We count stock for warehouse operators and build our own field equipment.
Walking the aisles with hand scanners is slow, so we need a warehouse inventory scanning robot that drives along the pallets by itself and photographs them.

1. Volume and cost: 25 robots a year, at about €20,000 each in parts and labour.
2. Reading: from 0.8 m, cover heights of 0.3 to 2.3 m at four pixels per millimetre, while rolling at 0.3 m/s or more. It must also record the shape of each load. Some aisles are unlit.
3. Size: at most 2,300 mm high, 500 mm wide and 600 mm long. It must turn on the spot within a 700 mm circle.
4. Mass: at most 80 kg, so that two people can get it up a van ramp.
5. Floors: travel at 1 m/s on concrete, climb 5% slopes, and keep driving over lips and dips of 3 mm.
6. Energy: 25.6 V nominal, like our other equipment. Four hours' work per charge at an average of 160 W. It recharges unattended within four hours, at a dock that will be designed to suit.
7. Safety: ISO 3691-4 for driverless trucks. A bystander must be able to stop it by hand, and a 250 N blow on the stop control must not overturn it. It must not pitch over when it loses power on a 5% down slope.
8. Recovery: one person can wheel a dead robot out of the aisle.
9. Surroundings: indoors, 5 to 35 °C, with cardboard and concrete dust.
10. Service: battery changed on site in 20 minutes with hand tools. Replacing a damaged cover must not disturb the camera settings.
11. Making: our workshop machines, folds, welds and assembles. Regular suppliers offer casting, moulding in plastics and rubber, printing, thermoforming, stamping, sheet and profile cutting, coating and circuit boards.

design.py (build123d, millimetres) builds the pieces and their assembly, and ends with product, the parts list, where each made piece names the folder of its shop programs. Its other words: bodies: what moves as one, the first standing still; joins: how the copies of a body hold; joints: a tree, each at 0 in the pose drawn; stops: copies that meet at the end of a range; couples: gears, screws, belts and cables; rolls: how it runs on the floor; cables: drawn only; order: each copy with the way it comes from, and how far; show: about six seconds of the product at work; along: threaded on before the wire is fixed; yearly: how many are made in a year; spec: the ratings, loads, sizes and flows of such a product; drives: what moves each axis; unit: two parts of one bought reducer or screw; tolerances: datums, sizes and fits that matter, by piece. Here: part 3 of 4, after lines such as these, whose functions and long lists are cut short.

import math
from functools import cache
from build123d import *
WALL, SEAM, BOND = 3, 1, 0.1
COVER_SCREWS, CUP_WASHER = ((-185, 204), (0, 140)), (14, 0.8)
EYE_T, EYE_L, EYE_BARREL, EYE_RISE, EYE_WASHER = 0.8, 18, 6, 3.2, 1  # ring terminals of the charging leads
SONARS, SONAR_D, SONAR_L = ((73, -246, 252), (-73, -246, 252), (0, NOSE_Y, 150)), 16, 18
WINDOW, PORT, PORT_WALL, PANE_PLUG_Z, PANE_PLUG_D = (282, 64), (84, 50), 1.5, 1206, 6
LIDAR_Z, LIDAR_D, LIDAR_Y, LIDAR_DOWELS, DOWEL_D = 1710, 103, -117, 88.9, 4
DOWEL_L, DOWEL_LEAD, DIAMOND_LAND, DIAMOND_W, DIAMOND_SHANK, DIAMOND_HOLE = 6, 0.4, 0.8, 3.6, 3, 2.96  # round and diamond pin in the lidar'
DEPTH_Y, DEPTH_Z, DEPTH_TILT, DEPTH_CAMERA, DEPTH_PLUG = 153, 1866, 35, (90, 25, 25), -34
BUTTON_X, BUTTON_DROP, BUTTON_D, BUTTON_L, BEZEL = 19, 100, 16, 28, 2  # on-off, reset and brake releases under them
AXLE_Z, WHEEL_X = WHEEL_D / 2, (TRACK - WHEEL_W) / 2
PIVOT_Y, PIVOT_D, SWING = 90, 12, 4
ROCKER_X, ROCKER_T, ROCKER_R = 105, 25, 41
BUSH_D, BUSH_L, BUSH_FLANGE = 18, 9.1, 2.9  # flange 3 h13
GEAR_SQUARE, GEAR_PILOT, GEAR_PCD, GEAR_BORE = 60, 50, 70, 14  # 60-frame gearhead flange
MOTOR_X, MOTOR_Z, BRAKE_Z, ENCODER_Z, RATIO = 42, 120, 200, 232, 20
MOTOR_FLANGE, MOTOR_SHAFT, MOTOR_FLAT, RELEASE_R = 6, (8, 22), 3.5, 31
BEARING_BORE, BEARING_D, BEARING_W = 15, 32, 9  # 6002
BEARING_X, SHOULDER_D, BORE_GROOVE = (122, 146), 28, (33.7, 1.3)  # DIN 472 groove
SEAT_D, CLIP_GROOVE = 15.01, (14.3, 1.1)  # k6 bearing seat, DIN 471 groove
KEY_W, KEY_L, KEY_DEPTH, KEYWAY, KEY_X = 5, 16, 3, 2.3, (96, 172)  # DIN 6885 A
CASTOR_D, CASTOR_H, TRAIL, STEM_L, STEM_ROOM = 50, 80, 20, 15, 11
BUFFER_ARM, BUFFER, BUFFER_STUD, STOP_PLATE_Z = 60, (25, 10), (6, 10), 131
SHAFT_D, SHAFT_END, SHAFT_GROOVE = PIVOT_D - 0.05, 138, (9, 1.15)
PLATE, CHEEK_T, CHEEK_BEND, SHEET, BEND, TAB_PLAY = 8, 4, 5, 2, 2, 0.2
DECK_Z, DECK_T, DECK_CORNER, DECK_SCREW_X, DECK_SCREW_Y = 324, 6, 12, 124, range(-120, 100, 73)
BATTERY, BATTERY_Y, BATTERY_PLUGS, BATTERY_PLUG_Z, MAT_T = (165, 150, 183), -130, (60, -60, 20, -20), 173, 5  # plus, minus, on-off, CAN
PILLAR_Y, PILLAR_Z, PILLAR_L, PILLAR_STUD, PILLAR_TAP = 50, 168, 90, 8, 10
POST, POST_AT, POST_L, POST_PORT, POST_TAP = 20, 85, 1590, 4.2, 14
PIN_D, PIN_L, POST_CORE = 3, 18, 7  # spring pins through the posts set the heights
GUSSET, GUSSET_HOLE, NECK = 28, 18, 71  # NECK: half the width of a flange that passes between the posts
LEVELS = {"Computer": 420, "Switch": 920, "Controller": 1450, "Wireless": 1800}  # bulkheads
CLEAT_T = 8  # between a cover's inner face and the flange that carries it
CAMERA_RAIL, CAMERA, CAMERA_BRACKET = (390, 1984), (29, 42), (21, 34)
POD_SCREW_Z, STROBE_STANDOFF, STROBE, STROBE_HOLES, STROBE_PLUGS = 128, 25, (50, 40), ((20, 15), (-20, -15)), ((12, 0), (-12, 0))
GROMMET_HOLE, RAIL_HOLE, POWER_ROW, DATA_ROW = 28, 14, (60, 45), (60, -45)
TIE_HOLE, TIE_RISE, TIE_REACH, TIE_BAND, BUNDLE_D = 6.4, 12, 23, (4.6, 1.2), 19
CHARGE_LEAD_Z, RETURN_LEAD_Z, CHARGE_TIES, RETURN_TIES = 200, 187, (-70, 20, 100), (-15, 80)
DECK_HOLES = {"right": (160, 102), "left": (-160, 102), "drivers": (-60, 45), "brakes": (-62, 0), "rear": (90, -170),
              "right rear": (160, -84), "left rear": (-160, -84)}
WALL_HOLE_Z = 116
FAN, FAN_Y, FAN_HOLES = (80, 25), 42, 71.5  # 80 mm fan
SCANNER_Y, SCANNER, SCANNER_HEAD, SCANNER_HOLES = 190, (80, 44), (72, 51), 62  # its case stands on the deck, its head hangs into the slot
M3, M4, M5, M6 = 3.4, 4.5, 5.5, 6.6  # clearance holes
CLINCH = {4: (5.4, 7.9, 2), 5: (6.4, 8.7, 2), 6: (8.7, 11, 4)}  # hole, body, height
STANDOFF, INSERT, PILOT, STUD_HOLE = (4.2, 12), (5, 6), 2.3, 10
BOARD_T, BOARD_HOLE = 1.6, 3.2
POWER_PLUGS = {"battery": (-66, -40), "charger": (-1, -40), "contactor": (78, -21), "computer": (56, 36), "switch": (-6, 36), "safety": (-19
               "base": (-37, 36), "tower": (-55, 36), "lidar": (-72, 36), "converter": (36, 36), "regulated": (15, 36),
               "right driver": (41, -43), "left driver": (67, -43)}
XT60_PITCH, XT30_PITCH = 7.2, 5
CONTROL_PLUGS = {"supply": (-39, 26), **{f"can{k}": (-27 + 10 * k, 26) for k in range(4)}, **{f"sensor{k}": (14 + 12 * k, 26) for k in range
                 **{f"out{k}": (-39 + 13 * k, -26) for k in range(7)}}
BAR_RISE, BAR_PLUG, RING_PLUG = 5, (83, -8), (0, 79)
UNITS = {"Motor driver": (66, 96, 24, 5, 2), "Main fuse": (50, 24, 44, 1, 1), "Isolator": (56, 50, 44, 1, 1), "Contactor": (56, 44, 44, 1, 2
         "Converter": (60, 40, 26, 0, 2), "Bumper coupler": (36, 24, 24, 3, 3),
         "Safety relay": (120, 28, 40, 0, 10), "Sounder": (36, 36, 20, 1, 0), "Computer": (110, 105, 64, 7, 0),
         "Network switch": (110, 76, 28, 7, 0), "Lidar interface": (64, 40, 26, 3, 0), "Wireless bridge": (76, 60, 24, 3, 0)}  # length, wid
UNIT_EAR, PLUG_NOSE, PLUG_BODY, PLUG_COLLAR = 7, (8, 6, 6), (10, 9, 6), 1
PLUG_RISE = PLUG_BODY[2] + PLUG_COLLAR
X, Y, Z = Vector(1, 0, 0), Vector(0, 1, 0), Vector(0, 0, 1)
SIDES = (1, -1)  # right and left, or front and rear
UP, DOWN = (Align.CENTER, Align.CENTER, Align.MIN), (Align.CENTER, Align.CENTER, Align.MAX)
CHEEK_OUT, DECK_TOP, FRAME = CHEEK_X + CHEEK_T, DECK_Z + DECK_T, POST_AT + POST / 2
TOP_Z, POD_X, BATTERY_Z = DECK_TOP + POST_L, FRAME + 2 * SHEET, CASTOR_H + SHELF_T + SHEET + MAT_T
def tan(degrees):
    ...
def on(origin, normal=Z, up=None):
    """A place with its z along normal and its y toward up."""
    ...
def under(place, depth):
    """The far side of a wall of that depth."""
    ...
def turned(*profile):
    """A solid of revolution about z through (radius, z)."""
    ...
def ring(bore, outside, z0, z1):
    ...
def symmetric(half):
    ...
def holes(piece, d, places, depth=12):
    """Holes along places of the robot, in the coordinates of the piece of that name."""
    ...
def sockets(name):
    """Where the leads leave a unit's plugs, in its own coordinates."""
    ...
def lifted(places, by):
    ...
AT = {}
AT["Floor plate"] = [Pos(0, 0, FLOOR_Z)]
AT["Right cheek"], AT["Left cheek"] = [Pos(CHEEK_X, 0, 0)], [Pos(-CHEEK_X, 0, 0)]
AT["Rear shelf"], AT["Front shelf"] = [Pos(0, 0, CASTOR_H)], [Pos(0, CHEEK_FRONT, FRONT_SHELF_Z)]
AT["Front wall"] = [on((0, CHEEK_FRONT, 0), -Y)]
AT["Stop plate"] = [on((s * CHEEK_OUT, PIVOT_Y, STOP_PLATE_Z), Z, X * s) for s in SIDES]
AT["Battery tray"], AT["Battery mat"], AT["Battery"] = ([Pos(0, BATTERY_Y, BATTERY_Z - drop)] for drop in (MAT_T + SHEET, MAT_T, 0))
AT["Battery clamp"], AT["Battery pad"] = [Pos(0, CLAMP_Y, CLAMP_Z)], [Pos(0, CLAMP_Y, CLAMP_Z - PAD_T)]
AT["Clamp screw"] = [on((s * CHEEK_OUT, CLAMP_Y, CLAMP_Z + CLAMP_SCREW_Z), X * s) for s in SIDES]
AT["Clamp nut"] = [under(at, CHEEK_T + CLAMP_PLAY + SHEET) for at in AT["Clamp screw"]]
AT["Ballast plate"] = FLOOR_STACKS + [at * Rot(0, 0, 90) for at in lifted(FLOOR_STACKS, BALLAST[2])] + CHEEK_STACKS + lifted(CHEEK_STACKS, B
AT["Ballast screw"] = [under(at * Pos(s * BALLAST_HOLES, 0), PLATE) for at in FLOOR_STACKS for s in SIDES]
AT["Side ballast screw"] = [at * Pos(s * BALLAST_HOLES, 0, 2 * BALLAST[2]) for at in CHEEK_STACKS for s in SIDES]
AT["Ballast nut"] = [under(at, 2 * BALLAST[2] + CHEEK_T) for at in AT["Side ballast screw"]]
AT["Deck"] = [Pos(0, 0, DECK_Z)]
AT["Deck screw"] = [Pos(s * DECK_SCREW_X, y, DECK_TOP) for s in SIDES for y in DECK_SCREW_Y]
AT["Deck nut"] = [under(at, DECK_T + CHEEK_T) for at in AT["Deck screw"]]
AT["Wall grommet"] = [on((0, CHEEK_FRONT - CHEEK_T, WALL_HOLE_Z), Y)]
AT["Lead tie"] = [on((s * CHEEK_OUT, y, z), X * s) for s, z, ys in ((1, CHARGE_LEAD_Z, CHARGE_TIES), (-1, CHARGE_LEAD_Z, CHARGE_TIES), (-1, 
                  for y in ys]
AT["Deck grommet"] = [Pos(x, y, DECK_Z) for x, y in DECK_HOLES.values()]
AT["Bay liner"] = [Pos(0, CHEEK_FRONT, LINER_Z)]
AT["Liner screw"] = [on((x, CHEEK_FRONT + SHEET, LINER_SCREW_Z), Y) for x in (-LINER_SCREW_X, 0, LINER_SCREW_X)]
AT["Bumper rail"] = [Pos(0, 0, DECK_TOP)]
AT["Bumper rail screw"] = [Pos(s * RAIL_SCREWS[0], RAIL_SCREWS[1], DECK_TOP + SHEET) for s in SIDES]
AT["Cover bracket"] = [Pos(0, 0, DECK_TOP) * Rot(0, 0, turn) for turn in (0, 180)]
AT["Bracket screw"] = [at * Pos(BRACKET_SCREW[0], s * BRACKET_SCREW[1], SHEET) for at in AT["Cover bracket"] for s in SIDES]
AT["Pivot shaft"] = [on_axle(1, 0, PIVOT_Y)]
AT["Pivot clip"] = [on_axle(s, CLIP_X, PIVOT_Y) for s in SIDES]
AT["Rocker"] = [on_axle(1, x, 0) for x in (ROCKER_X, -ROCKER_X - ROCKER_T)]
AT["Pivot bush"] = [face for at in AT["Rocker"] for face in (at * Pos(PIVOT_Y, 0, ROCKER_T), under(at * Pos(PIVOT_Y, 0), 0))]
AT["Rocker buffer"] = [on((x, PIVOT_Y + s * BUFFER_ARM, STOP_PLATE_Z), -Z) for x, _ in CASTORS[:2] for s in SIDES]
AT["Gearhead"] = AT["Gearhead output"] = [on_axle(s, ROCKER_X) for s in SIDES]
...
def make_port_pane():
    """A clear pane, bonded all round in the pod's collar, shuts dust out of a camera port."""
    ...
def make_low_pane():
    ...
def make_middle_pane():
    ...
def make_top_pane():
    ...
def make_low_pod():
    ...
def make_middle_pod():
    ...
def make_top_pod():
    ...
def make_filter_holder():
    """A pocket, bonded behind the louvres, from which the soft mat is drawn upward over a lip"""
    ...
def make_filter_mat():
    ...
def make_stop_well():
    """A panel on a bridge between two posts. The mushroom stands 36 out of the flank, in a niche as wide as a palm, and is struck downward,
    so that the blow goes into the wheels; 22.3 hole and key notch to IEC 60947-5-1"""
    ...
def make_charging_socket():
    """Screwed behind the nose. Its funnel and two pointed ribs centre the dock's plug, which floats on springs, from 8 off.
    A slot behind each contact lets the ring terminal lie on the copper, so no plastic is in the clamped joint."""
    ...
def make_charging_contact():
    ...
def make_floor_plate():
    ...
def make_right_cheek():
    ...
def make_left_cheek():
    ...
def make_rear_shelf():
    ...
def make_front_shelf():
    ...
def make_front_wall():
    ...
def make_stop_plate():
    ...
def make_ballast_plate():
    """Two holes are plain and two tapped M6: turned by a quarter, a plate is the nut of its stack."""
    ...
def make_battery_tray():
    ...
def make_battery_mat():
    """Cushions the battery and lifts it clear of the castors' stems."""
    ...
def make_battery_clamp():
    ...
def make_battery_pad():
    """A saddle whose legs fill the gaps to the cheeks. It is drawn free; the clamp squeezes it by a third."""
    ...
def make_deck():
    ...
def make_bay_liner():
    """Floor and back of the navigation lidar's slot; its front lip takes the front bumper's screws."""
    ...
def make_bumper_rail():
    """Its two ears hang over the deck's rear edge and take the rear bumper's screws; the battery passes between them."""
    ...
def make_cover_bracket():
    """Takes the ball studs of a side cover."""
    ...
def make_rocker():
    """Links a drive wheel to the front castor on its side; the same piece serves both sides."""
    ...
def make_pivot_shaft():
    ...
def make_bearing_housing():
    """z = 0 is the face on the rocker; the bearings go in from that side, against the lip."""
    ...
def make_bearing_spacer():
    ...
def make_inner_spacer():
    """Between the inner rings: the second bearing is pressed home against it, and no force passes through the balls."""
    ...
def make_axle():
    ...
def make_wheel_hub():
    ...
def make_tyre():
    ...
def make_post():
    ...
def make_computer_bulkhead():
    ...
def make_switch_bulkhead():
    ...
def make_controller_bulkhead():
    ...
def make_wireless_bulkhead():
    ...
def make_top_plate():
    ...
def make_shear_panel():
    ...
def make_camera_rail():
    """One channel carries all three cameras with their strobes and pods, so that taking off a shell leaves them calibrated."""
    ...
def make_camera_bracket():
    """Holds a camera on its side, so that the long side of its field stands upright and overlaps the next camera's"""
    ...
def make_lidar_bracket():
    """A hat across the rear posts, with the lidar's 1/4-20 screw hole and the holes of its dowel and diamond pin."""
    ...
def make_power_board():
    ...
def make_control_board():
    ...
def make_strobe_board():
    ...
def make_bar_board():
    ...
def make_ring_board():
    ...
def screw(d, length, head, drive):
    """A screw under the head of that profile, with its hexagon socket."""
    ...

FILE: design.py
def button_screw(d, length):
    rim, height, drive = {3: (5.7, 1.65, 2), 4: (7.6, 2.2, 2.5), 5: (9.5, 2.75, 3), 6: (10.5, 3.3, 4)}[d]
    return screw(d, length, [(d / 2, 0), (rim / 2, 0), (rim / 2, 0.15 * height), (0.45 * rim, 0.4 * height), (0.24 * rim, height)], drive)


def cap_screw(d, length):
    rim, drive = {4: (7, 3), 5: (8.5, 4), 6: (10, 5), 6.35: (9.5, 4.8)}[d]
    return screw(d, length, [(d / 2, 0), (rim / 2, 0), (rim / 2, 0.9 * d), (0.45 * rim, d)], drive)


def make_contact_screw():
    return screw(4, 12, [(2, -2.48), (4.48, 0)], 2.5)

def make_tapping_screw():
    with BuildPart() as part:
        add(turned((0, -9.5), (0.3, -9.5), (1.45, -7.2), (1.45, 0), (2.75, 0), (2.75, 1.4), (1.8, 2.4), (0, 2.4)))
        with Locations(Pos(0, 0, 2.4), Pos(0, 0, 2.4) * Rot(0, 0, 90)):
            Box(2.8, 0.6, 1.3, align=DOWN, mode=Mode.SUBTRACT)
    return part.part


def hexagon(across, z0, z1, bore=0):
    with BuildPart() as part:
        with BuildSketch(Plane.XY.offset(z0)):
            RegularPolygon(across / 2, 6, major_radius=False)
            if bore:
                Circle(bore / 2, mode=Mode.SUBTRACT)
        extrude(amount=z1 - z0)
    return part.part


def clinch_nut(d):
    hole, body, height = CLINCH[d]
    return turned((d / 2, -0.9), (hole / 2, -0.9), (hole / 2, 0), (body / 2, 0), (body / 2, height), (d / 2, height))


def grommet(hole, bore, wall, lip=2.5):
    rim = hole / 2 + lip
    return turned((bore / 2, -2), (rim, -2), (rim, 0), (hole / 2, 0), (hole / 2, wall), (rim, wall), (rim, wall + 2), (bore / 2, wall + 2))


def make_stud_grommet():
    with BuildPart() as part:
        with Locations((0, 0, -SHEET)):
            add(grommet(STUD_HOLE, 4, SHEET, 1.2))
    return part.part


def make_ball_stud():
    neck = -CLEAT_T - SHEET - 2
    return turned((0, neck - 4), (1.4, neck - 4), (2.6, neck - 2.2), (2.6, neck - 0.8), (2, neck), (2, 2 - CLEAT_T), (4, 2 - CLEAT_T), (4, -1.5), (10, -1.5), (10, 0), (0, 0))


def tie_foot(wall, rise):
    """The split barb and stalk of a push-mount cable tie; z = 0 is the face of the sheet."""
    r = TIE_HOLE / 2
    with BuildPart() as part:
        add(turned((0, -wall - 3), (r - 1, -wall - 3), (r + 0.5, -wall - 0.5), (r + 0.5, -wall), (r, -wall), (r, 0), (5, 0), (5, 1.5), (2, 1.5), (2, rise), (0, rise)))
        Box(3.6, 2 * TIE_HOLE, wall + 3, align=DOWN, mode=Mode.SUBTRACT)
    return part.part


def make_harness_tie():
    width, thickness = TIE_BAND
    with BuildPart() as part:
        add(tie_foot(SHEET, TIE_RISE - width))
        with BuildSketch(Plane.XY.offset(TIE_RISE)):
            with Locations((0, -3)):
                Rectangle(6, TIE_REACH, align=(Align.CENTER, Align.MIN))
            with Locations((0, TIE_REACH)):
                Circle(BUNDLE_D / 2 + thickness)
                Circle(BUNDLE_D / 2, mode=Mode.SUBTRACT)
        extrude(amount=-width)
    return part.part


def make_lead_tie():
    width, thickness = TIE_BAND
    with BuildPart() as part:
        add(tie_foot(CHEEK_T, TIE_RISE))
        with Locations(on((0, 0, TIE_RISE), X)):
            Cylinder(2.5 + thickness, width)
            Hole(2.5)
    return part.part


def make_ring_terminal():
    with BuildPart() as part:
        with BuildSketch():
            Circle(4.3)
            Rectangle(4, EYE_L / 2, align=(Align.CENTER, Align.MIN))
            Circle(2.15, mode=Mode.SUBTRACT)
        extrude(amount=EYE_T)
        with Locations(on((0, EYE_L, EYE_RISE), Y)):
            Cylinder(EYE_BARREL / 2, EYE_L - 7, align=DOWN)
    return part.part


def make_slot_nut():
    """z = 0 is the face of the post. Its sprung ball bears on the slot's floor, so it stays where it is pushed."""
    with BuildPart() as part:
        with BuildSketch(Plane.XZ.offset(-3)):
            Polygon(*symmetric([(3.3, -5.2), (5, -3.5), (5, -1.8), (2.9, -1.8), (2.9, -0.6)]), align=None)
        extrude(amount=8, both=True)
        with Locations((0, 7, -5)):
            Sphere(1.5, rotation=(90, 0, 90))
        Hole(2)
    return part.part


def make_cup_washer():
    r, floor = CUP_WASHER[0] / 2, CUP_WASHER[1]
    return turned((2.15, 0), (r, 0), (r, 2.2), (r - 0.8, 2.2), (r - 2.8, floor), (2.15, floor))


def make_pane_plug():
    r = PANE_PLUG_D / 2
    return turned((0, -WALL), (r - 0.1, -WALL), (r - 0.1, 0), (r + 1.5, 0), (r + 1, 0.8), (0, 0.8))


def make_gusset():
    with BuildPart() as part:
        with BuildSketch(Plane.YZ):
            Polygon((0, 0), (GUSSET, 0), (GUSSET, 4), (4, GUSSET), (0, GUSSET), align=None)
        extrude(amount=POST / 2, both=True)
        with Locations((0, SHEET, SHEET)):
            Box(POST - 5, 30, 30, align=(Align.CENTER, Align.MIN, Align.MIN), mode=Mode.SUBTRACT)
        add(holes("Gusset", M4, [AT["Gusset screw"][0], AT["Gusset foot screw"][0]], 4), mode=Mode.SUBTRACT)
    return part.part


def make_pillar():
    with BuildPart() as part:
        add(hexagon(10, 0, PILLAR_L))
        Cylinder(2.5, PILLAR_STUD, align=DOWN)
        with Locations((0, 0, PILLAR_L)):
            Cylinder(2.5, PILLAR_TAP, align=DOWN, mode=Mode.SUBTRACT)
    return part.part


def make_pivot_bush():
    bore = PIVOT_D / 2 + 0.02
    return turned((bore, -BUSH_L), (BUSH_D / 2 - 0.5, -BUSH_L), (BUSH_D / 2 + 0.02, 1 - BUSH_L), (BUSH_D / 2 + 0.02, 0), (12, 0), (12, BUSH_FLANGE), (bore, BUSH_FLANGE))


def clip(bore, outside, thickness, mouth):
    with BuildPart() as part:
        add(ring(bore, outside, 0, thickness))
        Box(outside, mouth, thickness, align=(Align.MIN, Align.CENTER, Align.MIN), mode=Mode.SUBTRACT)
    return part.part


def make_rocker_buffer():
    (d, height), (stud, length) = BUFFER, BUFFER_STUD
    return turned((0, -length), (stud / 2, -length), (stud / 2, 0), (d / 2, 0), (d / 2, height), (0, height))


def make_key():
    with BuildPart() as part:
        with BuildSketch():
            SlotOverall(KEY_L, KEY_W)
        extrude(amount=KEY_W)
    return part.part


def make_gearhead():
    """z = 0 is its flange; the planetary stage lies behind it, then the bevel box with the motor's seat."""
    motor, half = MOTOR_X - ROCKER_X, GEAR_SQUARE / 2
    neck = on((0, 0, motor), Y)
    with BuildPart() as part:
        with BuildSketch():
            RectangleRounded(GEAR_SQUARE, GEAR_SQUARE, 4)
        extrude(amount=-14)
        Cylinder(half - 1, -motor - half, align=DOWN)
        with BuildSketch(neck * Pos(0, 0, -half)):
            RectangleRounded(GEAR_SQUARE, GEAR_SQUARE, 4)
        extrude(amount=MOTOR_Z - AXLE_Z + half)
        Cylinder(GEAR_PILOT / 2 - 0.02, 3, align=UP)
        add(turned((0, motor - 14), (24, motor - 14), (24, -14), (12.55, -14), (12.55, 3), (0, 3)), mode=Mode.SUBTRACT)
        with Locations(neck * Pos(0, 0, MOTOR_Z - AXLE_Z)):
            add(turned((0, -40), (8.05, -40), (8.05, -16.1), (13, -16.1), (13, -3), (GEAR_PILOT / 2, -3), (GEAR_PILOT / 2, 0), (0, 0)), mode=Mode.SUBTRACT)
        add(holes("Gearhead", 4, AT["Motor screw"][:4], MOTOR_FLANGE + 12), mode=Mode.SUBTRACT)
        with PolarLocations(GEAR_PCD / 2, 4, 45):
            Cylinder(2.5, 14, align=DOWN, mode=Mode.SUBTRACT)
    return part.part


def make_gearhead_output():
    """Keyed hollow shaft, planet carrier and crown wheel."""
    motor = MOTOR_X - ROCKER_X
    with BuildPart() as part:
        add(turned((0, motor + 8), (22, motor + 8), (22, motor + 14), (8, motor + 14), (8, -32), (23, -32), (23, -14.1), (12.5, -14.1), (12.5, 3),
                   (GEAR_BORE / 2 + 0.5, 3), (GEAR_BORE / 2, 2.5), (GEAR_BORE / 2, -24), (0, -24)))
        with Locations((0, 0, -24)):
            Box(KEY_W, GEAR_BORE / 2 + KEYWAY, 30, align=(Align.CENTER, Align.MIN, Align.MIN), mode=Mode.SUBTRACT)
    return part.part


def motor_shaft():
    """The section of the motor's shaft end, with its flat."""
    with BuildSketch() as section:
        Circle(MOTOR_SHAFT[0] / 2)
        split(bisect_by=Plane.YZ.offset(-MOTOR_FLAT))
    return section.sketch


def make_gearhead_input():
    """Bevel pinion; its hub fits the flat of the motor's shaft."""
    with BuildPart() as part:
        add(turned((0, -33), (5, -33), (7.5, -24), (8, -24), (8, -16), (11, -16), (11, -5), (0, -5)))
        extrude(motor_shaft(), -MOTOR_SHAFT[1], mode=Mode.SUBTRACT)
    return part.part


def make_motor_stator():
    length = BRAKE_Z - MOTOR_Z
    with BuildPart() as part:
        with BuildSketch():
            RectangleRounded(GEAR_SQUARE, GEAR_SQUARE, 4)
        extrude(amount=length)
        Cylinder(GEAR_PILOT / 2 - 0.02, 2.5, align=DOWN)
        with PolarLocations(GEAR_PCD / 2, 4, 45):
            Hole(M4 / 2)
            with Locations((3, 0, MOTOR_FLANGE)):
                Cylinder(8, length, align=UP, mode=Mode.SUBTRACT)
        with Locations((GEAR_SQUARE / 2 + 6, 12, length - 10)):
            Box(14, 16, 20, align=DOWN)  # outlet of its lead
        add(turned((0, -3), (4.05, -3), (4.05, 12), (15, 12), (15, length - 12), (4.05, length - 12), (4.05, length), (0, length)), mode=Mode.SUBTRACT)
    return part.part


def make_motor_rotor():
    """Magnets, brake disc and code disc on one shaft."""
    brake, encoder = BRAKE_Z - MOTOR_Z, ENCODER_Z - MOTOR_Z
    with BuildPart() as part:
        extrude(motor_shaft(), -MOTOR_SHAFT[1])
        for d, z0, z1 in ((MOTOR_SHAFT[0], 0, encoder + 12), (29, 12.1, brake - 12.1), (44, brake + 6, brake + 10), (26, encoder + 7, encoder + 9)):
            with Locations((0, 0, z0)):
                Cylinder(d / 2, z1 - z0, align=UP)
    return part.part


def make_motor_brake():
    length = ENCODER_Z - BRAKE_Z
    with BuildPart() as part:
        add(turned((5, 0), (28, 0), (28, length), (5, length), (5, 10.2), (23, 10.2), (23, 5.8), (5, 5.8)))
        with Locations((31, -12, length - 6)):
            Box(16, 10, 14, align=DOWN)  # outlet of its lead
        with Locations((0, -RELEASE_R, length)):
            Box(12, 10, 20, align=DOWN)  # case of its release lever
    return part.part


def make_motor_encoder():
    return turned((5, 0), (22, 0), (22, 16), (6, 16), (6, 22), (0, 22), (0, 13), (15, 13), (15, 4), (5, 4))


def make_castor_stem():
    with BuildPart() as part:
        add(turned((0, 55), (14, 55), (14, 59.9), (5, 59.9), (5, 66), (17, 66), (17, 69), (12, 72), (5, 72), (5, CASTOR_H + STEM_L), (0, CASTOR_H + STEM_L)))
        add(hexagon(17, 72, CASTOR_H))
    return part.part


def make_castor_fork():
    with BuildPart() as part:
        with BuildSketch(Plane.YZ) as side:
            Polygon((-TRAIL - 9, 17), (-TRAIL + 7, 17), (20, 56), (20, 65.95), (-20, 65.95), align=None)
            fillet(side.vertices().group_by(Axis.Y)[0], 6)
        extrude(amount=22, both=True)
        fillet(part.edges().filter_by(Axis.Y).group_by(Axis.Z)[-1], 5)
        Box(39, 100, 60, align=UP, mode=Mode.SUBTRACT)
        Hole(5.05)
        with Locations(on((0, -TRAIL, CASTOR_D / 2), X)):
            Cylinder(4, 48)
    return part.part


def make_castor_wheel():
    with BuildPart() as part:
        with Locations([(0, 0, s * 10.5) for s in SIDES]):
            Cylinder(CASTOR_D / 2, 16)
        fillet(part.edges().filter_by(GeomType.CIRCLE), 3)
        Cylinder(9, 38.6)
        Hole(4.05)
    return part.part


def make_plug():
    """z = 0 is where the lead leaves it; the rib on its nose is the key."""
    with BuildPart() as part:
        Box(*PLUG_BODY, align=DOWN)
        chamfer(part.edges().group_by(Axis.Z)[-1], 1)
        with BuildSketch(Plane.XY.offset(-PLUG_BODY[2])):
            Rectangle(*PLUG_NOSE[:2])
            with Locations((0, PLUG_NOSE[1] / 2)):
                Rectangle(2, 2)
        extrude(amount=-PLUG_NOSE[2])
    return part.part


def with_sockets(case, plugs):
    with BuildPart() as part:
        add(case)
        with Locations(lifted(plugs, -PLUG_RISE)):
            Box(PLUG_BODY[0] + 1, PLUG_BODY[1] + 1, PLUG_COLLAR, align=UP)
        add([at * make_plug() for at in plugs], mode=Mode.SUBTRACT)
    return part.part


def unit(name, fins=0, knob=0):
    length, width, height, *_ = UNITS[name]
    with BuildPart() as part:
        Box(length, width, height, align=UP)
        fillet(part.edges().filter_by(Axis.Y).group_by(Axis.Z)[-1], 3)
        with BuildSketch():
            RectangleRounded(length + 4 * UNIT_EAR - 2, 20, 4)
            with GridLocations(length + 2 * UNIT_EAR, 0, 2, 1):
                Circle(M4 / 2, mode=Mode.SUBTRACT)
        extrude(amount=SHEET)
        with Locations((0, 0, height)):
            if fins:
                with GridLocations((length - 16) / fins, 0, fins, 1):
                    Box(4, width, height / 5, align=DOWN, mode=Mode.SUBTRACT)
            if knob:
                Cylinder(knob / 2, 6, align=UP)
                Box(knob, 8, 18, align=UP)
    return with_sockets(part.part, sockets(name))


def make_battery():
    """Its four keyed sockets face the rear, where they are pulled by hand before it slides out."""
    with BuildPart() as part:
        Box(*BATTERY, align=UP)
        fillet(part.edges().filter_by(Axis.Z), 8)
    return with_sockets(part.part, sockets("Battery"))


def make_fan():
    size, depth = FAN
    with BuildPart() as part:
        with BuildSketch():
            RectangleRounded(size, size, 4)
            Circle(size / 2 - 2, mode=Mode.SUBTRACT)
            with GridLocations(FAN_HOLES, FAN_HOLES, 2, 2):
                Circle(M4 / 2, mode=Mode.SUBTRACT)
        extrude(amount=depth)
        with Locations((0, 0, depth)):
            with GridLocations(8, 0, 8, 1):
                Box(2, size - 2, 2, align=DOWN)  # guard
            Cylinder(16, depth - 3, align=DOWN)
        with Locations((0, 0, 12)):
            with PolarLocations(25, 7):
                Box(22, 18, 1.2, rotation=(40, 0, 0))
    return part.part


def make_camera():
    """z = 0 is the C-mount flange, 1 inch by 32. The sensor's long side lies along x, parallel to the face with the four M3."""
    size, length = CAMERA
    with BuildPart() as part:
        Box(size, size, length, align=DOWN)
        chamfer(part.edges().filter_by(Axis.Z), 1.5)
        Cylinder(12.7, 6, align=DOWN, mode=Mode.SUBTRACT)
        add(holes("Camera", 3, AT["Camera screw"][:4], 7.5), mode=Mode.SUBTRACT)
    return with_sockets(part.part, sockets("Camera"))


def make_lens():
    return turned((9, -4), (12.7, -4), (12.7, 0), (14, 0), (14, 6), (16, 6), (16, 16), (15, 16), (15, 22), (17, 24), (17, 38), (14, 38), (12, 34), (13, 34), (13, 30), (9, 20))


def make_lens_glass():
    return turned((0, -3), (9, -3), (9, 20), (13, 30), (13, 34), (12, 34), (0, 36))


def make_lidar_base():
    with BuildPart() as part:
        Cylinder(LIDAR_D / 2, 20, align=UP)
        with Locations(on((0, -LIDAR_D / 2, 8), -Y)):
            Cylinder(5.5, 12)  # cable gland
        Cylinder(6.35 / 2, 9, align=UP, mode=Mode.SUBTRACT)
        with GridLocations(LIDAR_DOWELS, 0, 2, 1):
            Cylinder(2.03, 6, align=UP, mode=Mode.SUBTRACT)
    return part.part


def make_lidar_window():
    return turned((0, 20), (LIDAR_D / 2 - 1, 20), (LIDAR_D / 2 - 1, 58), (0, 58))


def make_lidar_cap():
    with BuildPart() as part:
        with Locations((0, 0, 58)):
            Cylinder(LIDAR_D / 2, 14, align=UP)
        fillet(part.edges().sort_by(Axis.Z)[-1], 3)
    return part.part


def make_lidar_dowel():
    with BuildPart() as part:
        Cylinder(DOWEL_D / 2, DOWEL_L, align=UP)
        chamfer(part.edges().filter_by(GeomType.CIRCLE), DOWEL_LEAD)
    return part.part


def make_diamond_pin():
    """Pressed in to its shoulder, with its lands across the line to the round dowel: it clocks the lidar, and lets the two holes' distance be 0.16 off."""
    half = DIAMOND_LAND / 2
    corner = math.sqrt((DOWEL_D / 2) ** 2 - half ** 2)
    with BuildPart() as part:
        add(make_lidar_dowel())
        with BuildSketch(Plane.XY.offset(SHEET)):
            Polygon(*symmetric([(half, -DOWEL_D), (half, -corner), (DIAMOND_W / 2, 0), (half, corner), (half, DOWEL_D)]), align=None)
        extrude(amount=DOWEL_L, mode=Mode.INTERSECT)
        Cylinder(DIAMOND_SHANK / 2, SHEET, align=UP)
        chamfer(part.edges().sort_by(Axis.Z)[0], DOWEL_LEAD)
    return part.part


def make_navigation_lidar():
    (size, height), (head, drop) = SCANNER, SCANNER_HEAD
    with BuildPart() as part:
        with BuildSketch():
            RectangleRounded(size, size, 10)
        extrude(amount=height)
        Cylinder(head / 2, drop, align=DOWN)
        fillet(part.edges().sort_by(Axis.Z)[0], 5)
        with GridLocations(SCANNER_HOLES, SCANNER_HOLES, 2, 2):
            Cylinder(1.5, 8, align=UP, mode=Mode.SUBTRACT)
    return with_sockets(part.part, sockets("Navigation lidar"))


def make_depth_camera():
    length, width, depth = DEPTH_CAMERA
    with BuildPart() as part:
        with BuildSketch():
            SlotOverall(length, width, rotation=90)
        extrude(amount=-depth)
        with BuildSketch():
            SlotOverall(length - 5, width - 5, rotation=90)
        extrude(amount=-2, mode=Mode.SUBTRACT)
        add(holes("Depth camera", 3, AT["Depth camera screw"], 7.5), mode=Mode.SUBTRACT)
    return part.part


def make_depth_camera_glass():
    with BuildPart() as part:
        with BuildSketch():
            SlotOverall(DEPTH_CAMERA[0] - 5, DEPTH_CAMERA[1] - 5, rotation=90)
        extrude(amount=-2)
        with Locations([(0, y) for y in (-30, -8, 18, 32)]):
            Cylinder(4.5, 1.6, mode=Mode.SUBTRACT)
    return part.part


def make_sonar():
    r = SONAR_D / 2
    return turned((0, -SONAR_L), (r + 2, -SONAR_L), (r + 2, -14), (r, -14), (r, -3), (r - 2, -3), (r - 2, -4), (0, -4))


def make_antenna():
    return turned((0, -12), (3, -12), (3, 0), (7, 0), (7, 8), (5, 10), (4, 84), (0, 86))


def make_stop_button():
    with BuildPart() as part:
        add(turned((0, -20), (11, -20), (11, 0), (15, 0), (15, 12), (9, 12), (9, 24), (20, 26), (20, 33), (14, 38), (0, 39)))
        Box(3, 12.8, 3.5, align=(Align.CENTER, Align.MIN, Align.MAX))
    return part.part


def push_button():
    r = BUTTON_D / 2
    return turned((0, -BUTTON_L), (r - 1, -BUTTON_L), (r - 1, -14), (r, -14), (r, 0), (r + 1.5, 0), (r + 1, BEZEL), (r - 2, BEZEL), (r - 2, BEZEL - 0.4), (0, BEZEL - 0.4))


def make_release_knob():
    """A quarter turn draws the wire of a brake's release lever and rests in a detent; knob and body are one piece"""
    with BuildPart() as part:
        add(push_button())
        Box(6, BUTTON_D + 14, 16, align=UP)
        fillet(part.edges().group_by(Axis.Z)[-1], 2)
    return part.part


def make_stop_contact_block():
    with BuildPart() as part:
        Box(36, 32, 46, align=UP)
        fillet(part.edges().filter_by(Axis.Z), 4)
        Cylinder(11, 18, align=UP, mode=Mode.SUBTRACT)
    return part.part


# ================================================================ harness
def socket(name, k, copy=0):
    return AT[name][copy] * sockets(name)[k]


def power_plug(key, x=0, y=0):
    return AT["Power board"][0] * Pos(*POWER_PLUGS[key], BOARD_T) * Pos(x, y)


def coupler(k, end):
    """The sockets of a bumper coupler that face the front or the rear, from below."""
    return [socket("Bumper coupler", n + 3 * (end < 0), k) for n in range(3)][::-SIDES[k]]


def control_plug(key, copy=0):
    return AT["Control board"][copy] * Pos(*CONTROL_PLUGS[key], BOARD_T)


def back_plug(board, copy, place):
    return under(AT[board][copy] * Pos(*place), 0)


def lane(hole, k, *heights):
    """Points on the k-th of eight upright lanes through a grommet."""
    turn = k * math.pi / 4
    return [(hole[0] + 7 * math.cos(turn), hole[1] + 7 * math.sin(turn), z) for z in heights]


def riser(side, k, y, z, rise=0):
    """From the power board round a cheek and up through the deck."""
    foot, head = lane(DECK_HOLES[side], k, power_plug("computer").position.Z + rise, z)
    return [(foot[0], y, foot[2]), foot, head]


def cable(d, colour, start, way, end, body="chassis", bend=3.3):
    """A cable from one socket to another by the corners of its way, bent at over three diameters; where two cross, neither steps aside"""
    radius, way = bend * d, [Vector(p) for p in way]
    leads = []
    for at, nearest in ((start, way[:1]), (end, way[-1:])):
        out = Plane(at).z_dir
        leads.append([at.position + out * max((p - at.position).dot(out), radius + 1) for p in nearest])
    route = [start.position]
    for p in (*leads[0], *way, *leads[1], end.position):
        if (p - route[-1]).length > 3:
            route.append(p)
    marks = [(route[0], Plane(start).z_dir)]
    for a, b, c in zip(route, route[1:], route[2:]):
        before, after = (b - a).normalized(), (c - b).normalized()
        run = radius * tan(before.get_angle(after) / 2)
        if run > 0.5:
            marks += [(b - before * run, before), (b + after * run, after)]
    marks.append((route[-1], -Plane(end).z_dir))
    return {"d": d, "finish": f"{colour} plastic",
            "through": [["chassis" if k else body, [round(v, 2) for v in p], [round(v, 3) for v in heading]] for k, (p, heading) in enumerate(marks)]}


def battery_cables():
    """Battery, contactor, converter and charging leads; red and black are single cores, 5 across for 6 mm2 and 4 for 2.5 mm2."""
    plus, minus, remote, gauge = (socket("Battery", k) for k in range(4))
    out, tied, pole = socket("Main fuse", 0).position, CHEEK_OUT + TIE_RISE, XT60_PITCH / 2
    y, z, board = plus.position.Y - 17.5, plus.position.Z, power_plug("battery").position.Z
    button = under(AT["Power button"][0], BUTTON_L)
    cables = [cable(5, "red", plus, [(out.X, y, z), (out.X, -90, z), (out.X, -50, out.Z)], socket("Main fuse", 1)),
              cable(5, "red", socket("Main fuse", 0), [], socket("Isolator", 1)),
              cable(5, "red", socket("Isolator", 0), [(out.X, 180, out.Z), (out.X, 180, board - 12)], power_plug("battery", pole)),
              cable(5, "black", minus, [(-136, y, z), (-136, -72, z), (-136, -72, RETURN_LEAD_Z), (-tied, -35, RETURN_LEAD_Z), (-tied, 168, RETURN_LEAD_Z)],
                    power_plug("battery", -pole)),
              cable(4, "grey", button, [(-90, BUTTON_X, button.position.Z), (-90, BUTTON_X, 976), *lane(POWER_ROW, 4, 976, 560), (*POWER_ROW, 500), (*POWER_ROW, 394),
                                        (40, 10, 394), (40, -125, 394), *lane(DECK_HOLES["rear"], 2, 394, 300), (remote.position.X, y + 3, 300)], remote),
              cable(3, "violet", gauge, [(gauge.position.X, y + 6, 308), *lane(DECK_HOLES["rear"], 4, 308, 386)], control_plug("can3"))]
    for k, (key, s) in enumerate(zip(("converter", "regulated"), SIDES)):
        start, end = socket("Converter", k), power_plug(key)
        cables.append(cable(4, "grey", start, [(start.position.X, 152, end.position.Z - 40)], end))
        start, end = socket("Contactor", 1 + k), power_plug("contactor", 0, s * pole)
        low = 200 + 3 * s
        cables.append(cable(5, "red", start, [(-out.X, start.position.Y, low), (-out.X, 182 - 3 * s, low)], end))
        cables += [cable(4, ("red", "black")[k], AT["Ring terminal"][k] * on((0, EYE_L, EYE_RISE), Y), [(s * 62, -226, 224), (s * tied, -205, CHARGE_LEAD_Z)], coupler(k, -1)[0]),
                   cable(4, ("red", "black")[k], coupler(k, 1)[0], [(s * tied, 196 + 4 * s, CHARGE_LEAD_Z)], power_plug("charger", s * pole))]
    return cables

def drive_cables(k, side, body):
    """Plus, minus, CAN and the safety lead to a driver, its three loops to the gearmotor on the rocker, and the brake's release wire."""
    can, safety, encoder, brake, motor = [socket("Motor driver", n, k) for n in range(5)][::side]
    relay, (x, y) = socket("Safety relay", 5 - k), DECK_HOLES["brakes"]
    lever, knob = AT["Motor encoder"][k] * Pos(0, -RELEASE_R), AT["Release knob"][k] * on((0, 1 - BUTTON_D / 2, 6 - BUTTON_L), -Y)
    cables = [cable(3, "violet", can, [*lane(DECK_HOLES["drivers"], 7 - 2 * k, 274 + 5 * k, 370), (3 * side - 50, -100, 370 + 4 * side)], control_plug(f"can{1 - k}")),
              cable(4, "yellow", safety, [*lane(DECK_HOLES["drivers"], 1 + 2 * k, 286 + 5 * k, 384 + 6 * k), (relay.position.X, 98, 384 + 6 * k)], relay),
              cable(4, "black", lever, [(lever.position.X, lever.position.Y, 280 + 18 * side), (x, y - 7 * side, 298), (x, y - 7 * side, 350),
                                        (knob.position.X, knob.position.Y, 396)], knob, body, bend=7)]
    for n, (colour, pole) in enumerate(zip(("red", "black"), SIDES)):
        end, x, z = socket("Motor driver", 5 + n, k), 4 * side, WALL_HOLE_Z + 3 * pole * side
        cables.append(cable(4, colour, power_plug(body.replace("rocker", "driver"), pole * XT30_PITCH / 2),
                            [(x, 141 + 5 * k, z), (x, end.position.Y, z), (end.position.X, end.position.Y, z)], end))
    for d, colour, start, end, top in ((6, "orange", AT["Motor stator"][k] * Pos(36, 12, 70), motor, 300),
                                       (3, "grey", AT["Motor brake"][k] * Pos(34, -12, 26), brake, 308),
                                       (4, "green", AT["Motor encoder"][k] * Pos(0, 0, 22), encoder, 314)):
        cables.append(cable(d, colour, start, [(start.position.X, start.position.Y, top)], end, body))
    return cables


def base_cables():
    """Lights, rangers, fans, sounder and navigation lidar. The rear bumper's leads part at the couplers; the other covers' have a service loop."""
    network = socket("Navigation lidar", 0)
    cables = [cable(4, "red", power_plug("base"), [*riser("left", 4, 166, 376, 20), (-167, -50, 376), (-100, -139, 376)], control_plug("supply")),
              cable(4, "grey", socket("Sounder", 0), [(-105, -135, 370)], control_plug("out0")),
              cable(4, "blue", back_plug("Bar board", 1, BAR_PLUG), [(-83, 221, 194), (-10, 221, 194), (-10, 221, 228), (-130, 221, 228), (-153, 160, 228),
                                                                     *lane(DECK_HOLES["left"], 0, 228, 350), (-140, -60, 350), (-140, -132, 350), (-110, -165, 382)],
                    control_plug("out2")),
              cable(3, "violet", control_plug("can2"), lane(DATA_ROW, 0, 380, 454), socket("Computer", 2)),
              cable(4, "blue", network, [(network.position.X, 0, network.position.Z + 14), *lane(DATA_ROW, 2, 386, 454), (36, socket("Computer", 4).position.Y, 454)],
                    socket("Computer", 4))]
    for k, s in enumerate(SIDES):
        cables += [cable(4, "blue", back_plug("Ring board", k, RING_PLUG), [(s * 160, 0, 366), (s * 160, 55, 360), (s * 128, 55, 360), (s * 128, -150, 360)],
                         control_plug("out6" if s > 0 else "out1")),
                   cable(4, "grey", AT["Fan"][k] * on((FAN[0] / 2, 0, 12), X), [(54.2, s * FAN_Y, 374 + 4 * s), (54.2, -110, 374 + 4 * s)], control_plug(f"out{3 + k}"))]
    right, left, middle = (under(at, SONAR_L) for at in AT["Sonar"])
    for start, k, n, colour, way, plug in ((right, 0, 1, "grey", [(114, -216, 240), (114, -180, 212)], "sensor2"),
                                           (back_plug("Bar board", 0, BAR_PLUG), 0, 2, "blue", [(114, -195, 280), (114, -160, 224)], "out5"),
                                           (middle, 1, 1, "grey", [(0, -220, 150), (-75, -216, 212), (-114, -216, 212)], "sensor1"),
                                           (left, 1, 2, "grey", [(-114, -216, 245), (-114, -180, 224)], "sensor0")):
        onward, d = coupler(k, 1)[n], 4 if colour == "blue" else 3
        cables += [cable(d, colour, start, way, coupler(k, -1)[n]),
                   cable(d, colour, onward, lane(DECK_HOLES[("right rear", "left rear")[k]], 4 * (n + k - 1), onward.position.Z, 394 - 6 * n), control_plug(plug))]
    return cables


def stop_cables():
    """Buttons, scanner and front rangers trip the safety relay, which stops the drives without the computer."""
    def to_relay(d, colour, start, way, k):
        end = socket("Safety relay", k)
        return cable(d, colour, start, [*way, (end.position.X, 98, way[-1][2])], end)

    upper, lower = (at * Pos(0, 0, 46) for at in AT["Stop contact block"])
    turn, drop = ((at * Pos(0, 0, 16)).position for at in (upper, lower))
    scanner = socket("Navigation lidar", 1)
    reset, block = under(AT["Reset button"][0], BUTTON_L), AT["Stop contact block"][0] * on((0, 16, 38), Y)
    cables = [to_relay(3, "yellow", socket("Contactor", 0), lane(DECK_HOLES["left"], 6, 296, 384) + [(-110, 62, 384), (-54, 62, 378)], 0),
              to_relay(3, "red", power_plug("safety"), [*riser("left", 2, 158, 390, -14), (-125, 56, 390), (-42, 56, 396)], 1),
              to_relay(4, "yellow", lower, [tuple(drop), (drop.X, 0, 378), (-18, 0, 378)], 3),
              to_relay(4, "yellow", scanner, [tuple(scanner.position + Z * 20)], 6),
              to_relay(3, "yellow", socket("Computer", 1), [(30, socket("Computer", 1).position.Y, 454), *lane(POWER_ROW, 7, 454, 384), (30, 30, 384)], 7),
              to_relay(4, "yellow", upper, [tuple(turn), *lane(POWER_ROW, 3, turn.Z, 378)], 8),
              cable(4, "yellow", reset, [(-84, -BUTTON_X, reset.position.Z), (-62, -BUTTON_X - 12, block.position.Z + 24)], block)]
    for k, (side, s) in enumerate(zip(("right", "left"), SIDES)):
        way = [(s * 50, 213, 165), (s * 50, 213, 140), (s * 140, 213, 140), (s * 158, 160, 175), *lane(DECK_HOLES[side], 5 + 2 * k, 175, 376 - 6 * k),
               (s * 110, 66, 376 - 6 * k), (s * (54 - 24 * k), 66, 372)]
        cables.append(to_relay(3, "yellow", socket("Front sonar", 0, k), way, (9, 2)[k]))
    return cables


def tower_cables():
    """Power climbs one row of grommets and data the other; a tie under each bulkhead carries the bundle."""
    computer, switch, bridge = (socket(name, 0).position.Z for name in ("Computer", "Network switch", "Wireless bridge"))
    over = LEVELS["Controller"] + 50
    depth = under(AT["Depth camera"][0] * Pos(0, DEPTH_PLUG), DEPTH_CAMERA[2])
    turn = (depth * Pos(0, 0, 50)).position
    cables = [cable(5, "red", power_plug("computer"), [*riser("right", 4, 174, 366), *lane(POWER_ROW, 4, 366, computer)], socket("Computer", 0)),
              cable(4, "red", power_plug("switch"), [*riser("right", 0, 153, 372, -30), *lane(POWER_ROW, 0, 372, switch + 84), (24, 47, switch + 84)], socket("Network switch", 0)),
              cable(4, "red", power_plug("tower"), [*riser("right", 2, 160, 384, 18), *lane(POWER_ROW, 1, 384, over)], control_plug("supply", 1)),
              cable(3, "red", power_plug("lidar"), [*riser("right", 6, 167, 390, -16), *lane(POWER_ROW, 6, 390, switch + 50), (-21, -78, switch + 50)], socket("Lidar interface", 0)),
              cable(5, "blue", socket("Computer", 6), lane(DATA_ROW, 4, computer, switch), socket("Network switch", 2)),
              cable(3, "violet", socket("Computer", 3), lane(DATA_ROW, 1, computer, over), control_plug("can2", 1)),
              cable(4, "black", depth, [turn, (0, DATA_ROW[1], turn.Z), *lane(DATA_ROW, 6, turn.Z, computer + 90), (40, -31, computer + 40)], socket("Computer", 5)),
              cable(4, "blue", socket("Lidar interface", 2), [(21, -47, switch)], socket("Network switch", 6)),
              cable(5, "black", AT["Lidar base"][0] * on((0, -LIDAR_D / 2 - 6, 8), -Y),
                    [(0, -80, LIDAR_Z - 76), *lane(DATA_ROW, 4, LIDAR_Z - 130, switch + 130), (0, -75, switch + 70)], socket("Lidar interface", 1)),
              cable(4, "blue", socket("Wireless bridge", 1), [(20, 0, bridge), (20, -50, bridge), *lane(DATA_ROW, 5, bridge, switch + 14)], socket("Network switch", 1))]
    for k, at in enumerate(AT["Antenna"]):
        end = socket("Wireless bridge", 2 * k)
        cables.append(cable(3, "black", under(at, 12), [(at.position.X, at.position.Y, TOP_Z - 30), (at.position.X, end.position.Y, bridge + 25)], end))
    return cables


def camera_cables(k):
    """Ethernet and trigger of a camera, and the feed and link of its two strobes."""
    switch, over = socket("Network switch", 3 + k), LEVELS["Controller"] + 58 + 6 * k
    low, high = (socket("Camera", n, k).position.Z for n in (0, 1))
    feed, link, last = (back_plug("Strobe board", 2 * k + board, STROBE_PLUGS[n]) for board, n in ((1, 1), (1, 0), (0, 1)))
    data, trigger, strobe = ((2, 5, 7), (2, 4, 0), (0, 5, 7))[k]
    above = switch.position.Z + 36
    return [cable(5, "blue", socket("Camera", 1, k), [(20, DATA_ROW[1], high), *lane(DATA_ROW, data, high, above), (22, switch.position.Y, above)], switch),
            cable(3, "grey", socket("Camera", 0, k), [(25, POWER_ROW[1], low), *lane(POWER_ROW, trigger, low, over)], control_plug(f"sensor{k}", 1)),
            cable(4, "white", feed, lane(POWER_ROW, strobe, feed.position.Z, over + 20), control_plug(f"out{k}", 1)),
            cable(4, "white", link, lane(POWER_ROW, 0, link.position.Z, last.position.Z) if k == 2 else [(76, 0, link.position.Z)], last)]


# ================================================================ assembly
if __name__ == "__main__":
    def copies(name, piece):
        return [place * piece for place in AT[name]]

    assembly = Compound(children=[
        Location() * make_right_upper_shell(),  # Right upper shell-1
        Location() * make_left_upper_shell(),  # Left upper shell-1
        Location() * make_right_lower_shell(),  # Right lower shell-1
        Location() * make_left_lower_shell(),  # Left lower shell-1
        Location() * make_right_side_cover(),  # Right side cover-1
        Location() * make_left_side_cover(),  # Left side cover-1
        Location() * make_front_strip(),  # Front strip-1
        Location() * make_rear_strip(),  # Rear strip-1
        *copies("Crown", make_crown()),  # Crown
        Location() * make_rear_bumper(),  # Rear bumper-1
        Location() * make_front_bumper(),  # Front bumper-1
        Location() * make_right_sill(),  # Right sill-1
        Location() * make_left_sill(),  # Left sill-1
        *copies("Lidar collar", make_lidar_collar()),  # Lidar collar
        *copies("Depth camera pod", make_depth_camera_pod()),  # Depth camera pod
        *copies("Depth camera hood", make_depth_camera_hood()),  # Depth camera hood
        *copies("Low pod", make_low_pod()),  # Low pod
        *copies("Middle pod", make_middle_pod()),  # Middle pod
        *copies("Top pod", make_top_pod()),  # Top pod
        *copies("Charging socket", make_charging_socket()),  # Charging socket
        *copies("Crown rib", make_crown_rib()),  # Crown rib
        *copies("Cleat", make_cleat()),  # Cleat
        *copies("Lap tab", make_lap_tab()),  # Lap tab
        *copies("Ring carrier", make_ring_carrier()),  # Ring carrier
        *copies("Stop well", make_stop_well()),  # Stop well
        *copies("Front strip rib", make_front_strip_rib()),  # Front strip rib
        *copies("Rear strip rib", make_rear_strip_rib()),  # Rear strip rib
        *copies("Filter holder", make_filter_holder()),  # Filter holder
        *copies("Filter mat", make_filter_mat()),  # Filter mat
        *copies("Low pane", make_low_pane()),  # Low pane
        *copies("Middle pane", make_middle_pane()),  # Middle pane
        *copies("Top pane", make_top_pane()),  # Top pane
        *copies("Port pane", make_port_pane()),  # Port pane
        *copies("Light bar", make_light_bar()),  # Light bar
        *copies("Ring lens", make_ring_lens()),  # Ring lens
        *copies("Charging contact", make_charging_contact()),  # Charging contact
        *copies("Floor plate", make_floor_plate()),  # Floor plate
        *copies("Right cheek", make_right_cheek()),  # Right cheek
        *copies("Left cheek", make_left_cheek()),  # Left cheek
        *copies("Rear shelf", make_rear_shelf()),  # Rear shelf
        *copies("Front shelf", make_front_shelf()),  # Front shelf
        *copies("Front wall", make_front_wall()),  # Front wall
        *copies("Stop plate", make_stop_plate()),  # Stop plate
        *copies("Battery tray", make_battery_tray()),  # Battery tray
        *copies("Ballast plate", make_ballast_plate()),  # Ballast plate
        *copies("Battery clamp", make_battery_clamp()),  # Battery clamp
        *copies("Battery mat", make_battery_mat()),  # Battery mat
        *copies("Battery pad", make_battery_pad()),  # Battery pad
        *copies("Deck", make_deck()),  # Deck
        *copies("Bay liner", make_bay_liner()),  # Bay liner
        *copies("Bumper rail", make_bumper_rail()),  # Bumper rail
        *copies("Cover bracket", make_cover_bracket()),  # Cover bracket
        *copies("Computer bulkhead", make_computer_bulkhead()),  # Computer bulkhead
        *copies("Switch bulkhead", make_switch_bulkhead()),  # Switch bulkhead
        *copies("Controller bulkhead", make_controller_bulkhead()),  # Controller bulkhead
        *copies("Wireless bulkhead", make_wireless_bulkhead()),  # Wireless bulkhead
        *copies("Top plate", make_top_plate()),  # Top plate
        *copies("Shear panel", make_shear_panel()),  # Shear panel
        *copies("Camera rail", make_camera_rail()),  # Camera rail
        *copies("Camera bracket", make_camera_bracket()),  # Camera bracket
        *copies("Lidar bracket", make_lidar_bracket()),  # Lidar bracket
        *copies("Post", make_post()),  # Post
        *copies("Rocker", make_rocker()),  # Rocker
        *copies("Bearing housing", make_bearing_housing()),  # Bearing housing
        *copies("Bearing spacer", make_bearing_spacer()),  # Bearing spacer
        *copies("Inner spacer", make_inner_spacer()),  # Inner spacer
        *copies("Wheel hub", make_wheel_hub()),  # Wheel hub
        *copies("Pivot shaft", make_pivot_shaft()),  # Pivot shaft
        *copies("Axle", make_axle()),  # Axle
        *copies("Tyre", make_tyre()),  # Tyre
        *copies("Power board", make_power_board()),  # Power board
        *copies("Control board", make_control_board()),  # Control board
        *copies("Strobe board", make_strobe_board()),  # Strobe board
        *copies("Bar board", make_bar_board()),  # Bar board
        *copies("Ring board", make_ring_board()),  # Ring board
        *copies("Gearhead", make_gearhead()),  # Gearhead
        *copies("Gearhead output", make_gearhead_output()),  # Gearhead output
        *copies("Gearhead input", make_gearhead_input()),  # Gearhead input
        *copies("Motor stator", make_motor_stator()),  # Motor stator
        *copies("Motor rotor", make_motor_rotor()),  # Motor rotor
        *copies("Motor brake", make_motor_brake()),  # Motor brake
        *copies("Motor encoder", make_motor_encoder()),  # Motor encoder
        *copies("Castor stem", make_castor_stem()),  # Castor stem
        *copies("Castor fork", make_castor_fork()),  # Castor fork
        *copies("Castor wheel", make_castor_wheel()),  # Castor wheel
        *copies("Bearing outer", ring(20.5, BEARING_D, 0, BEARING_W)),  # Bearing outer
        *copies("Bearing inner", ring(BEARING_BORE, 20.4, 0, BEARING_W)),  # Bearing inner
        *copies("Pivot bush", make_pivot_bush()),  # Pivot bush
        *copies("Pivot clip", clip(SHAFT_GROOVE[0], 18.5, 1.1, 7.6)),  # Pivot clip
        *copies("Axle circlip", clip(CLIP_GROOVE[0], 19, 1, 2)),  # Axle circlip
        *copies("Housing circlip", clip(SHOULDER_D, BORE_GROOVE[0], 1.2, 9)),  # Housing circlip
        *copies("Key", make_key()),  # Key
        *copies("Wheel washer", ring(6.4, 25, 0, 2)),  # Wheel washer
        *copies("Rocker buffer", make_rocker_buffer()),  # Rocker buffer
        *copies("Slot nut", make_slot_nut()),  # Slot nut
        *copies("Level pin", clip(1.8, PIN_D, PIN_L, 0.4)),  # Level pin
        *copies("Bracket pin", clip(1.8, PIN_D, PIN_L, 0.4)),  # Bracket pin
        *copies("Gusset", make_gusset()),  # Gusset
        *copies("Pillar", make_pillar()),  # Pillar
        *copies("Ball stud", make_ball_stud()),  # Ball stud
        *copies("Stud grommet", make_stud_grommet()),  # Stud grommet
        *copies("Pane plug", make_pane_plug()),  # Pane plug
        *copies("Cup washer", make_cup_washer()),  # Cup washer
        *copies("Wall grommet", grommet(GROMMET_HOLE, GROMMET_HOLE - 4, CHEEK_T)),  # Wall grommet
        *copies("Deck grommet", grommet(GROMMET_HOLE, GROMMET_HOLE - 4, DECK_T)),  # Deck grommet
        *copies("Bulkhead grommet", grommet(GROMMET_HOLE, GROMMET_HOLE - 4, SHEET)),  # Bulkhead grommet
        *copies("Rail grommet", grommet(RAIL_HOLE, RAIL_HOLE - 4, SHEET, 1.2)),  # Rail grommet
        *copies("Harness tie", make_harness_tie()),  # Harness tie
        *copies("Lead tie", make_lead_tie()),  # Lead tie
        *copies("Battery", make_battery()),  # Battery
        *copies("Motor driver", unit("Motor driver", fins=6)),  # Motor driver
        *copies("Main fuse", unit("Main fuse")),  # Main fuse
        *copies("Isolator", unit("Isolator", knob=34)),  # Isolator
        *copies("Contactor", unit("Contactor")),  # Contactor
        *copies("Converter", unit("Converter", fins=6)),  # Converter
        *copies("Bumper coupler", unit("Bumper coupler")),  # Bumper coupler
        *copies("Safety relay", unit("Safety relay")),  # Safety relay
        *copies("Sounder", unit("Sounder")),  # Sounder
        *copies("Computer", unit("Computer", fins=12)),  # Computer
        *copies("Network switch", unit("Network switch")),  # Network switch
        *copies("Lidar interface", unit("Lidar interface")),  # Lidar interface
        *copies("Wireless bridge", unit("Wireless bridge")),  # Wireless bridge
        *copies("Plug", make_plug()),  # Plug
        *copies("Fan", make_fan()),  # Fan
        *copies("Camera", make_camera()),  # Camera
        *copies("Lens", make_lens()),  # Lens
        *copies("Lens glass", make_lens_glass()),  # Lens glass
        *copies("Lidar base", make_lidar_base()),  # Lidar base
        *copies("Lidar window", make_lidar_window()),  # Lidar window
        *copies("Lidar cap", make_lidar_cap()),  # Lidar cap
        *copies("Lidar screw", cap_screw(6.35, 9.5)),  # Lidar screw
        *copies("Lidar dowel", make_lidar_dowel()),  # Lidar dowel
        *copies("Diamond pin", make_diamond_pin()),  # Diamond pin
        *copies("Navigation lidar", make_navigation_lidar()),  # Navigation lidar
        *copies("Depth camera", make_depth_camera()),  # Depth camera
        *copies("Depth camera glass", make_depth_camera_glass()),  # Depth camera glass
        *copies("Sonar", make_sonar()),  # Sonar
        *copies("Front sonar", with_sockets(make_sonar(), sockets("Front sonar"))),  # Front sonar
        *copies("Antenna", make_antenna()),  # Antenna
        *copies("Antenna nut", hexagon(10, 0, 3.2, 6)),  # Antenna nut
        *copies("Stop button", make_stop_button()),  # Stop button
        *copies("Stop contact block", make_stop_contact_block()),  # Stop contact block
        *copies("Power button", push_button()),  # Power button
        *copies("Reset button", push_button()),  # Reset button
        *copies("Release knob", make_release_knob()),  # Release knob
        *copies("Button nut", hexagon(19, 0, 3, BUTTON_D)),  # Button nut
        *copies("Deck nut", clinch_nut(6)),  # Deck nut
        *copies("Ballast nut", clinch_nut(6)),  # Ballast nut
        *copies("Clamp nut", clinch_nut(4)),  # Clamp nut
        *copies("Bumper nut", clinch_nut(4)),  # Bumper nut
        *copies("Camera bracket nut", clinch_nut(4)),  # Camera bracket nut
        *copies("Cover nut", clinch_nut(4)),  # Cover nut
        *copies("Rail nut", clinch_nut(4)),  # Rail nut
        *copies("Pillar nut", clinch_nut(5)),  # Pillar nut
        *copies("Unit nut", clinch_nut(4)),  # Unit nut
        *copies("Standoff", ring(3, STANDOFF[0], 0, STANDOFF[1])),  # Standoff
        *copies("Strobe standoff", ring(3, STANDOFF[0], 0, STROBE_STANDOFF)),  # Strobe standoff
        *copies("Pod insert", ring(4, INSERT[0], -INSERT[1], 0)),  # Pod insert
        *copies("Lap insert", ring(4, INSERT[0], -INSERT[1], 0)),  # Lap insert
        *copies("Cover insert", ring(4, INSERT[0], -INSERT[1], 0)),  # Cover insert
        *copies("Contact screw", make_contact_screw()),  # Contact screw
        *copies("Contact nut", hexagon(7, 0, 3.2, 4)),  # Contact nut
        *copies("Ring terminal", make_ring_terminal()),  # Ring terminal
        *copies("Contact washer", ring(4.3, 9, 0, EYE_WASHER)),  # Contact washer
        *copies("Pad screw", button_screw(3, 6)),  # Pad screw
        *copies("Socket screw", make_tapping_screw()),  # Socket screw
        *copies("Bar screw", make_tapping_screw()),  # Bar screw
        *copies("Ring screw", make_tapping_screw()),  # Ring screw
        *copies("Hood screw", make_tapping_screw()),  # Hood screw
        *copies("Housing screw", cap_screw(5, 45)),  # Housing screw
        *copies("Motor screw", cap_screw(4, 16)),  # Motor screw
        *copies("Deck screw", cap_screw(6, 16)),  # Deck screw
        *copies("Post foot screw", cap_screw(5, 16)),  # Post foot screw
        *copies("Fan screw", cap_screw(4, 30)),  # Fan screw
        *copies("Side ballast screw", cap_screw(6, 50)),  # Side ballast screw
        *copies("Ballast screw", button_screw(6, 40)),  # Ballast screw
        *copies("Wheel screw", button_screw(6, 16)),  # Wheel screw
        *copies("Post head screw", button_screw(5, 12)),  # Post head screw
        *copies("Skirt screw", button_screw(5, 20)),  # Skirt screw
        *copies("Clamp screw", button_screw(4, 10)),  # Clamp screw
        *copies("Cleat screw", button_screw(4, 10)),  # Cleat screw
        *copies("Crown screw", button_screw(4, 10)),  # Crown screw
        *copies("Depth pod screw", button_screw(4, 10)),  # Depth pod screw
        *copies("Well screw", button_screw(4, 10)),  # Well screw
        *copies("Sill screw", button_screw(5, 12)),  # Sill screw
        *copies("Rear bumper screw", button_screw(4, 10)),  # Rear bumper screw
        *copies("Front bumper screw", button_screw(4, 10)),  # Front bumper screw
        *copies("Lap screw", button_screw(4, 10)),  # Lap screw

        *copies("Cover screw", button_screw(4, 10)),  # Cover screw
        *copies("Liner screw", button_screw(4, 8)),  # Liner screw
        *copies("Bumper rail screw", button_screw(4, 8)),  # Bumper rail screw
        *copies("Bracket screw", button_screw(4, 8)),  # Bracket screw
        *copies("Gusset foot screw", button_screw(4, 8)),  # Gusset foot screw
        *copies("Gusset screw", button_screw(4, 8)),  # Gusset screw
        *copies("Bulkhead screw", button_screw(4, 8)),  # Bulkhead screw
        *copies("Lidar bracket screw", button_screw(4, 8)),  # Lidar bracket screw
        *copies("Rail screw", button_screw(4, 8)),  # Rail screw
        *copies("Pod screw", button_screw(4, 8)),  # Pod screw
        *copies("Panel screw", button_screw(4, 6)),  # Panel screw
        *copies("Unit screw", button_screw(4, 8)),  # Unit screw
        *copies("Camera bracket screw", button_screw(4, 6)),  # Camera bracket screw
        *copies("Navigation lidar screw", button_screw(3, 12)),  # Navigation lidar screw
        *copies("Board screw", button_screw(3, 6)),  # Board screw
        *copies("Strobe screw", button_screw(3, 6)),  # Strobe screw
        *copies("Camera screw", button_screw(3, 6)),  # Camera screw
        *copies("Depth camera screw", button_screw(3, 5)),  # Depth camera screw
    ])


def every(*names):
    return [f"{name}-{k + 1}" for name in names for k in range(len(AT.get(name, [Location()])))]


def share(k, count, *names):
    """The k-th of count equal shares of the copies of each name."""
    return [copy for name in names for copy in every(name)[k * len(AT[name]) // count:(k + 1) * len(AT[name]) // count]]
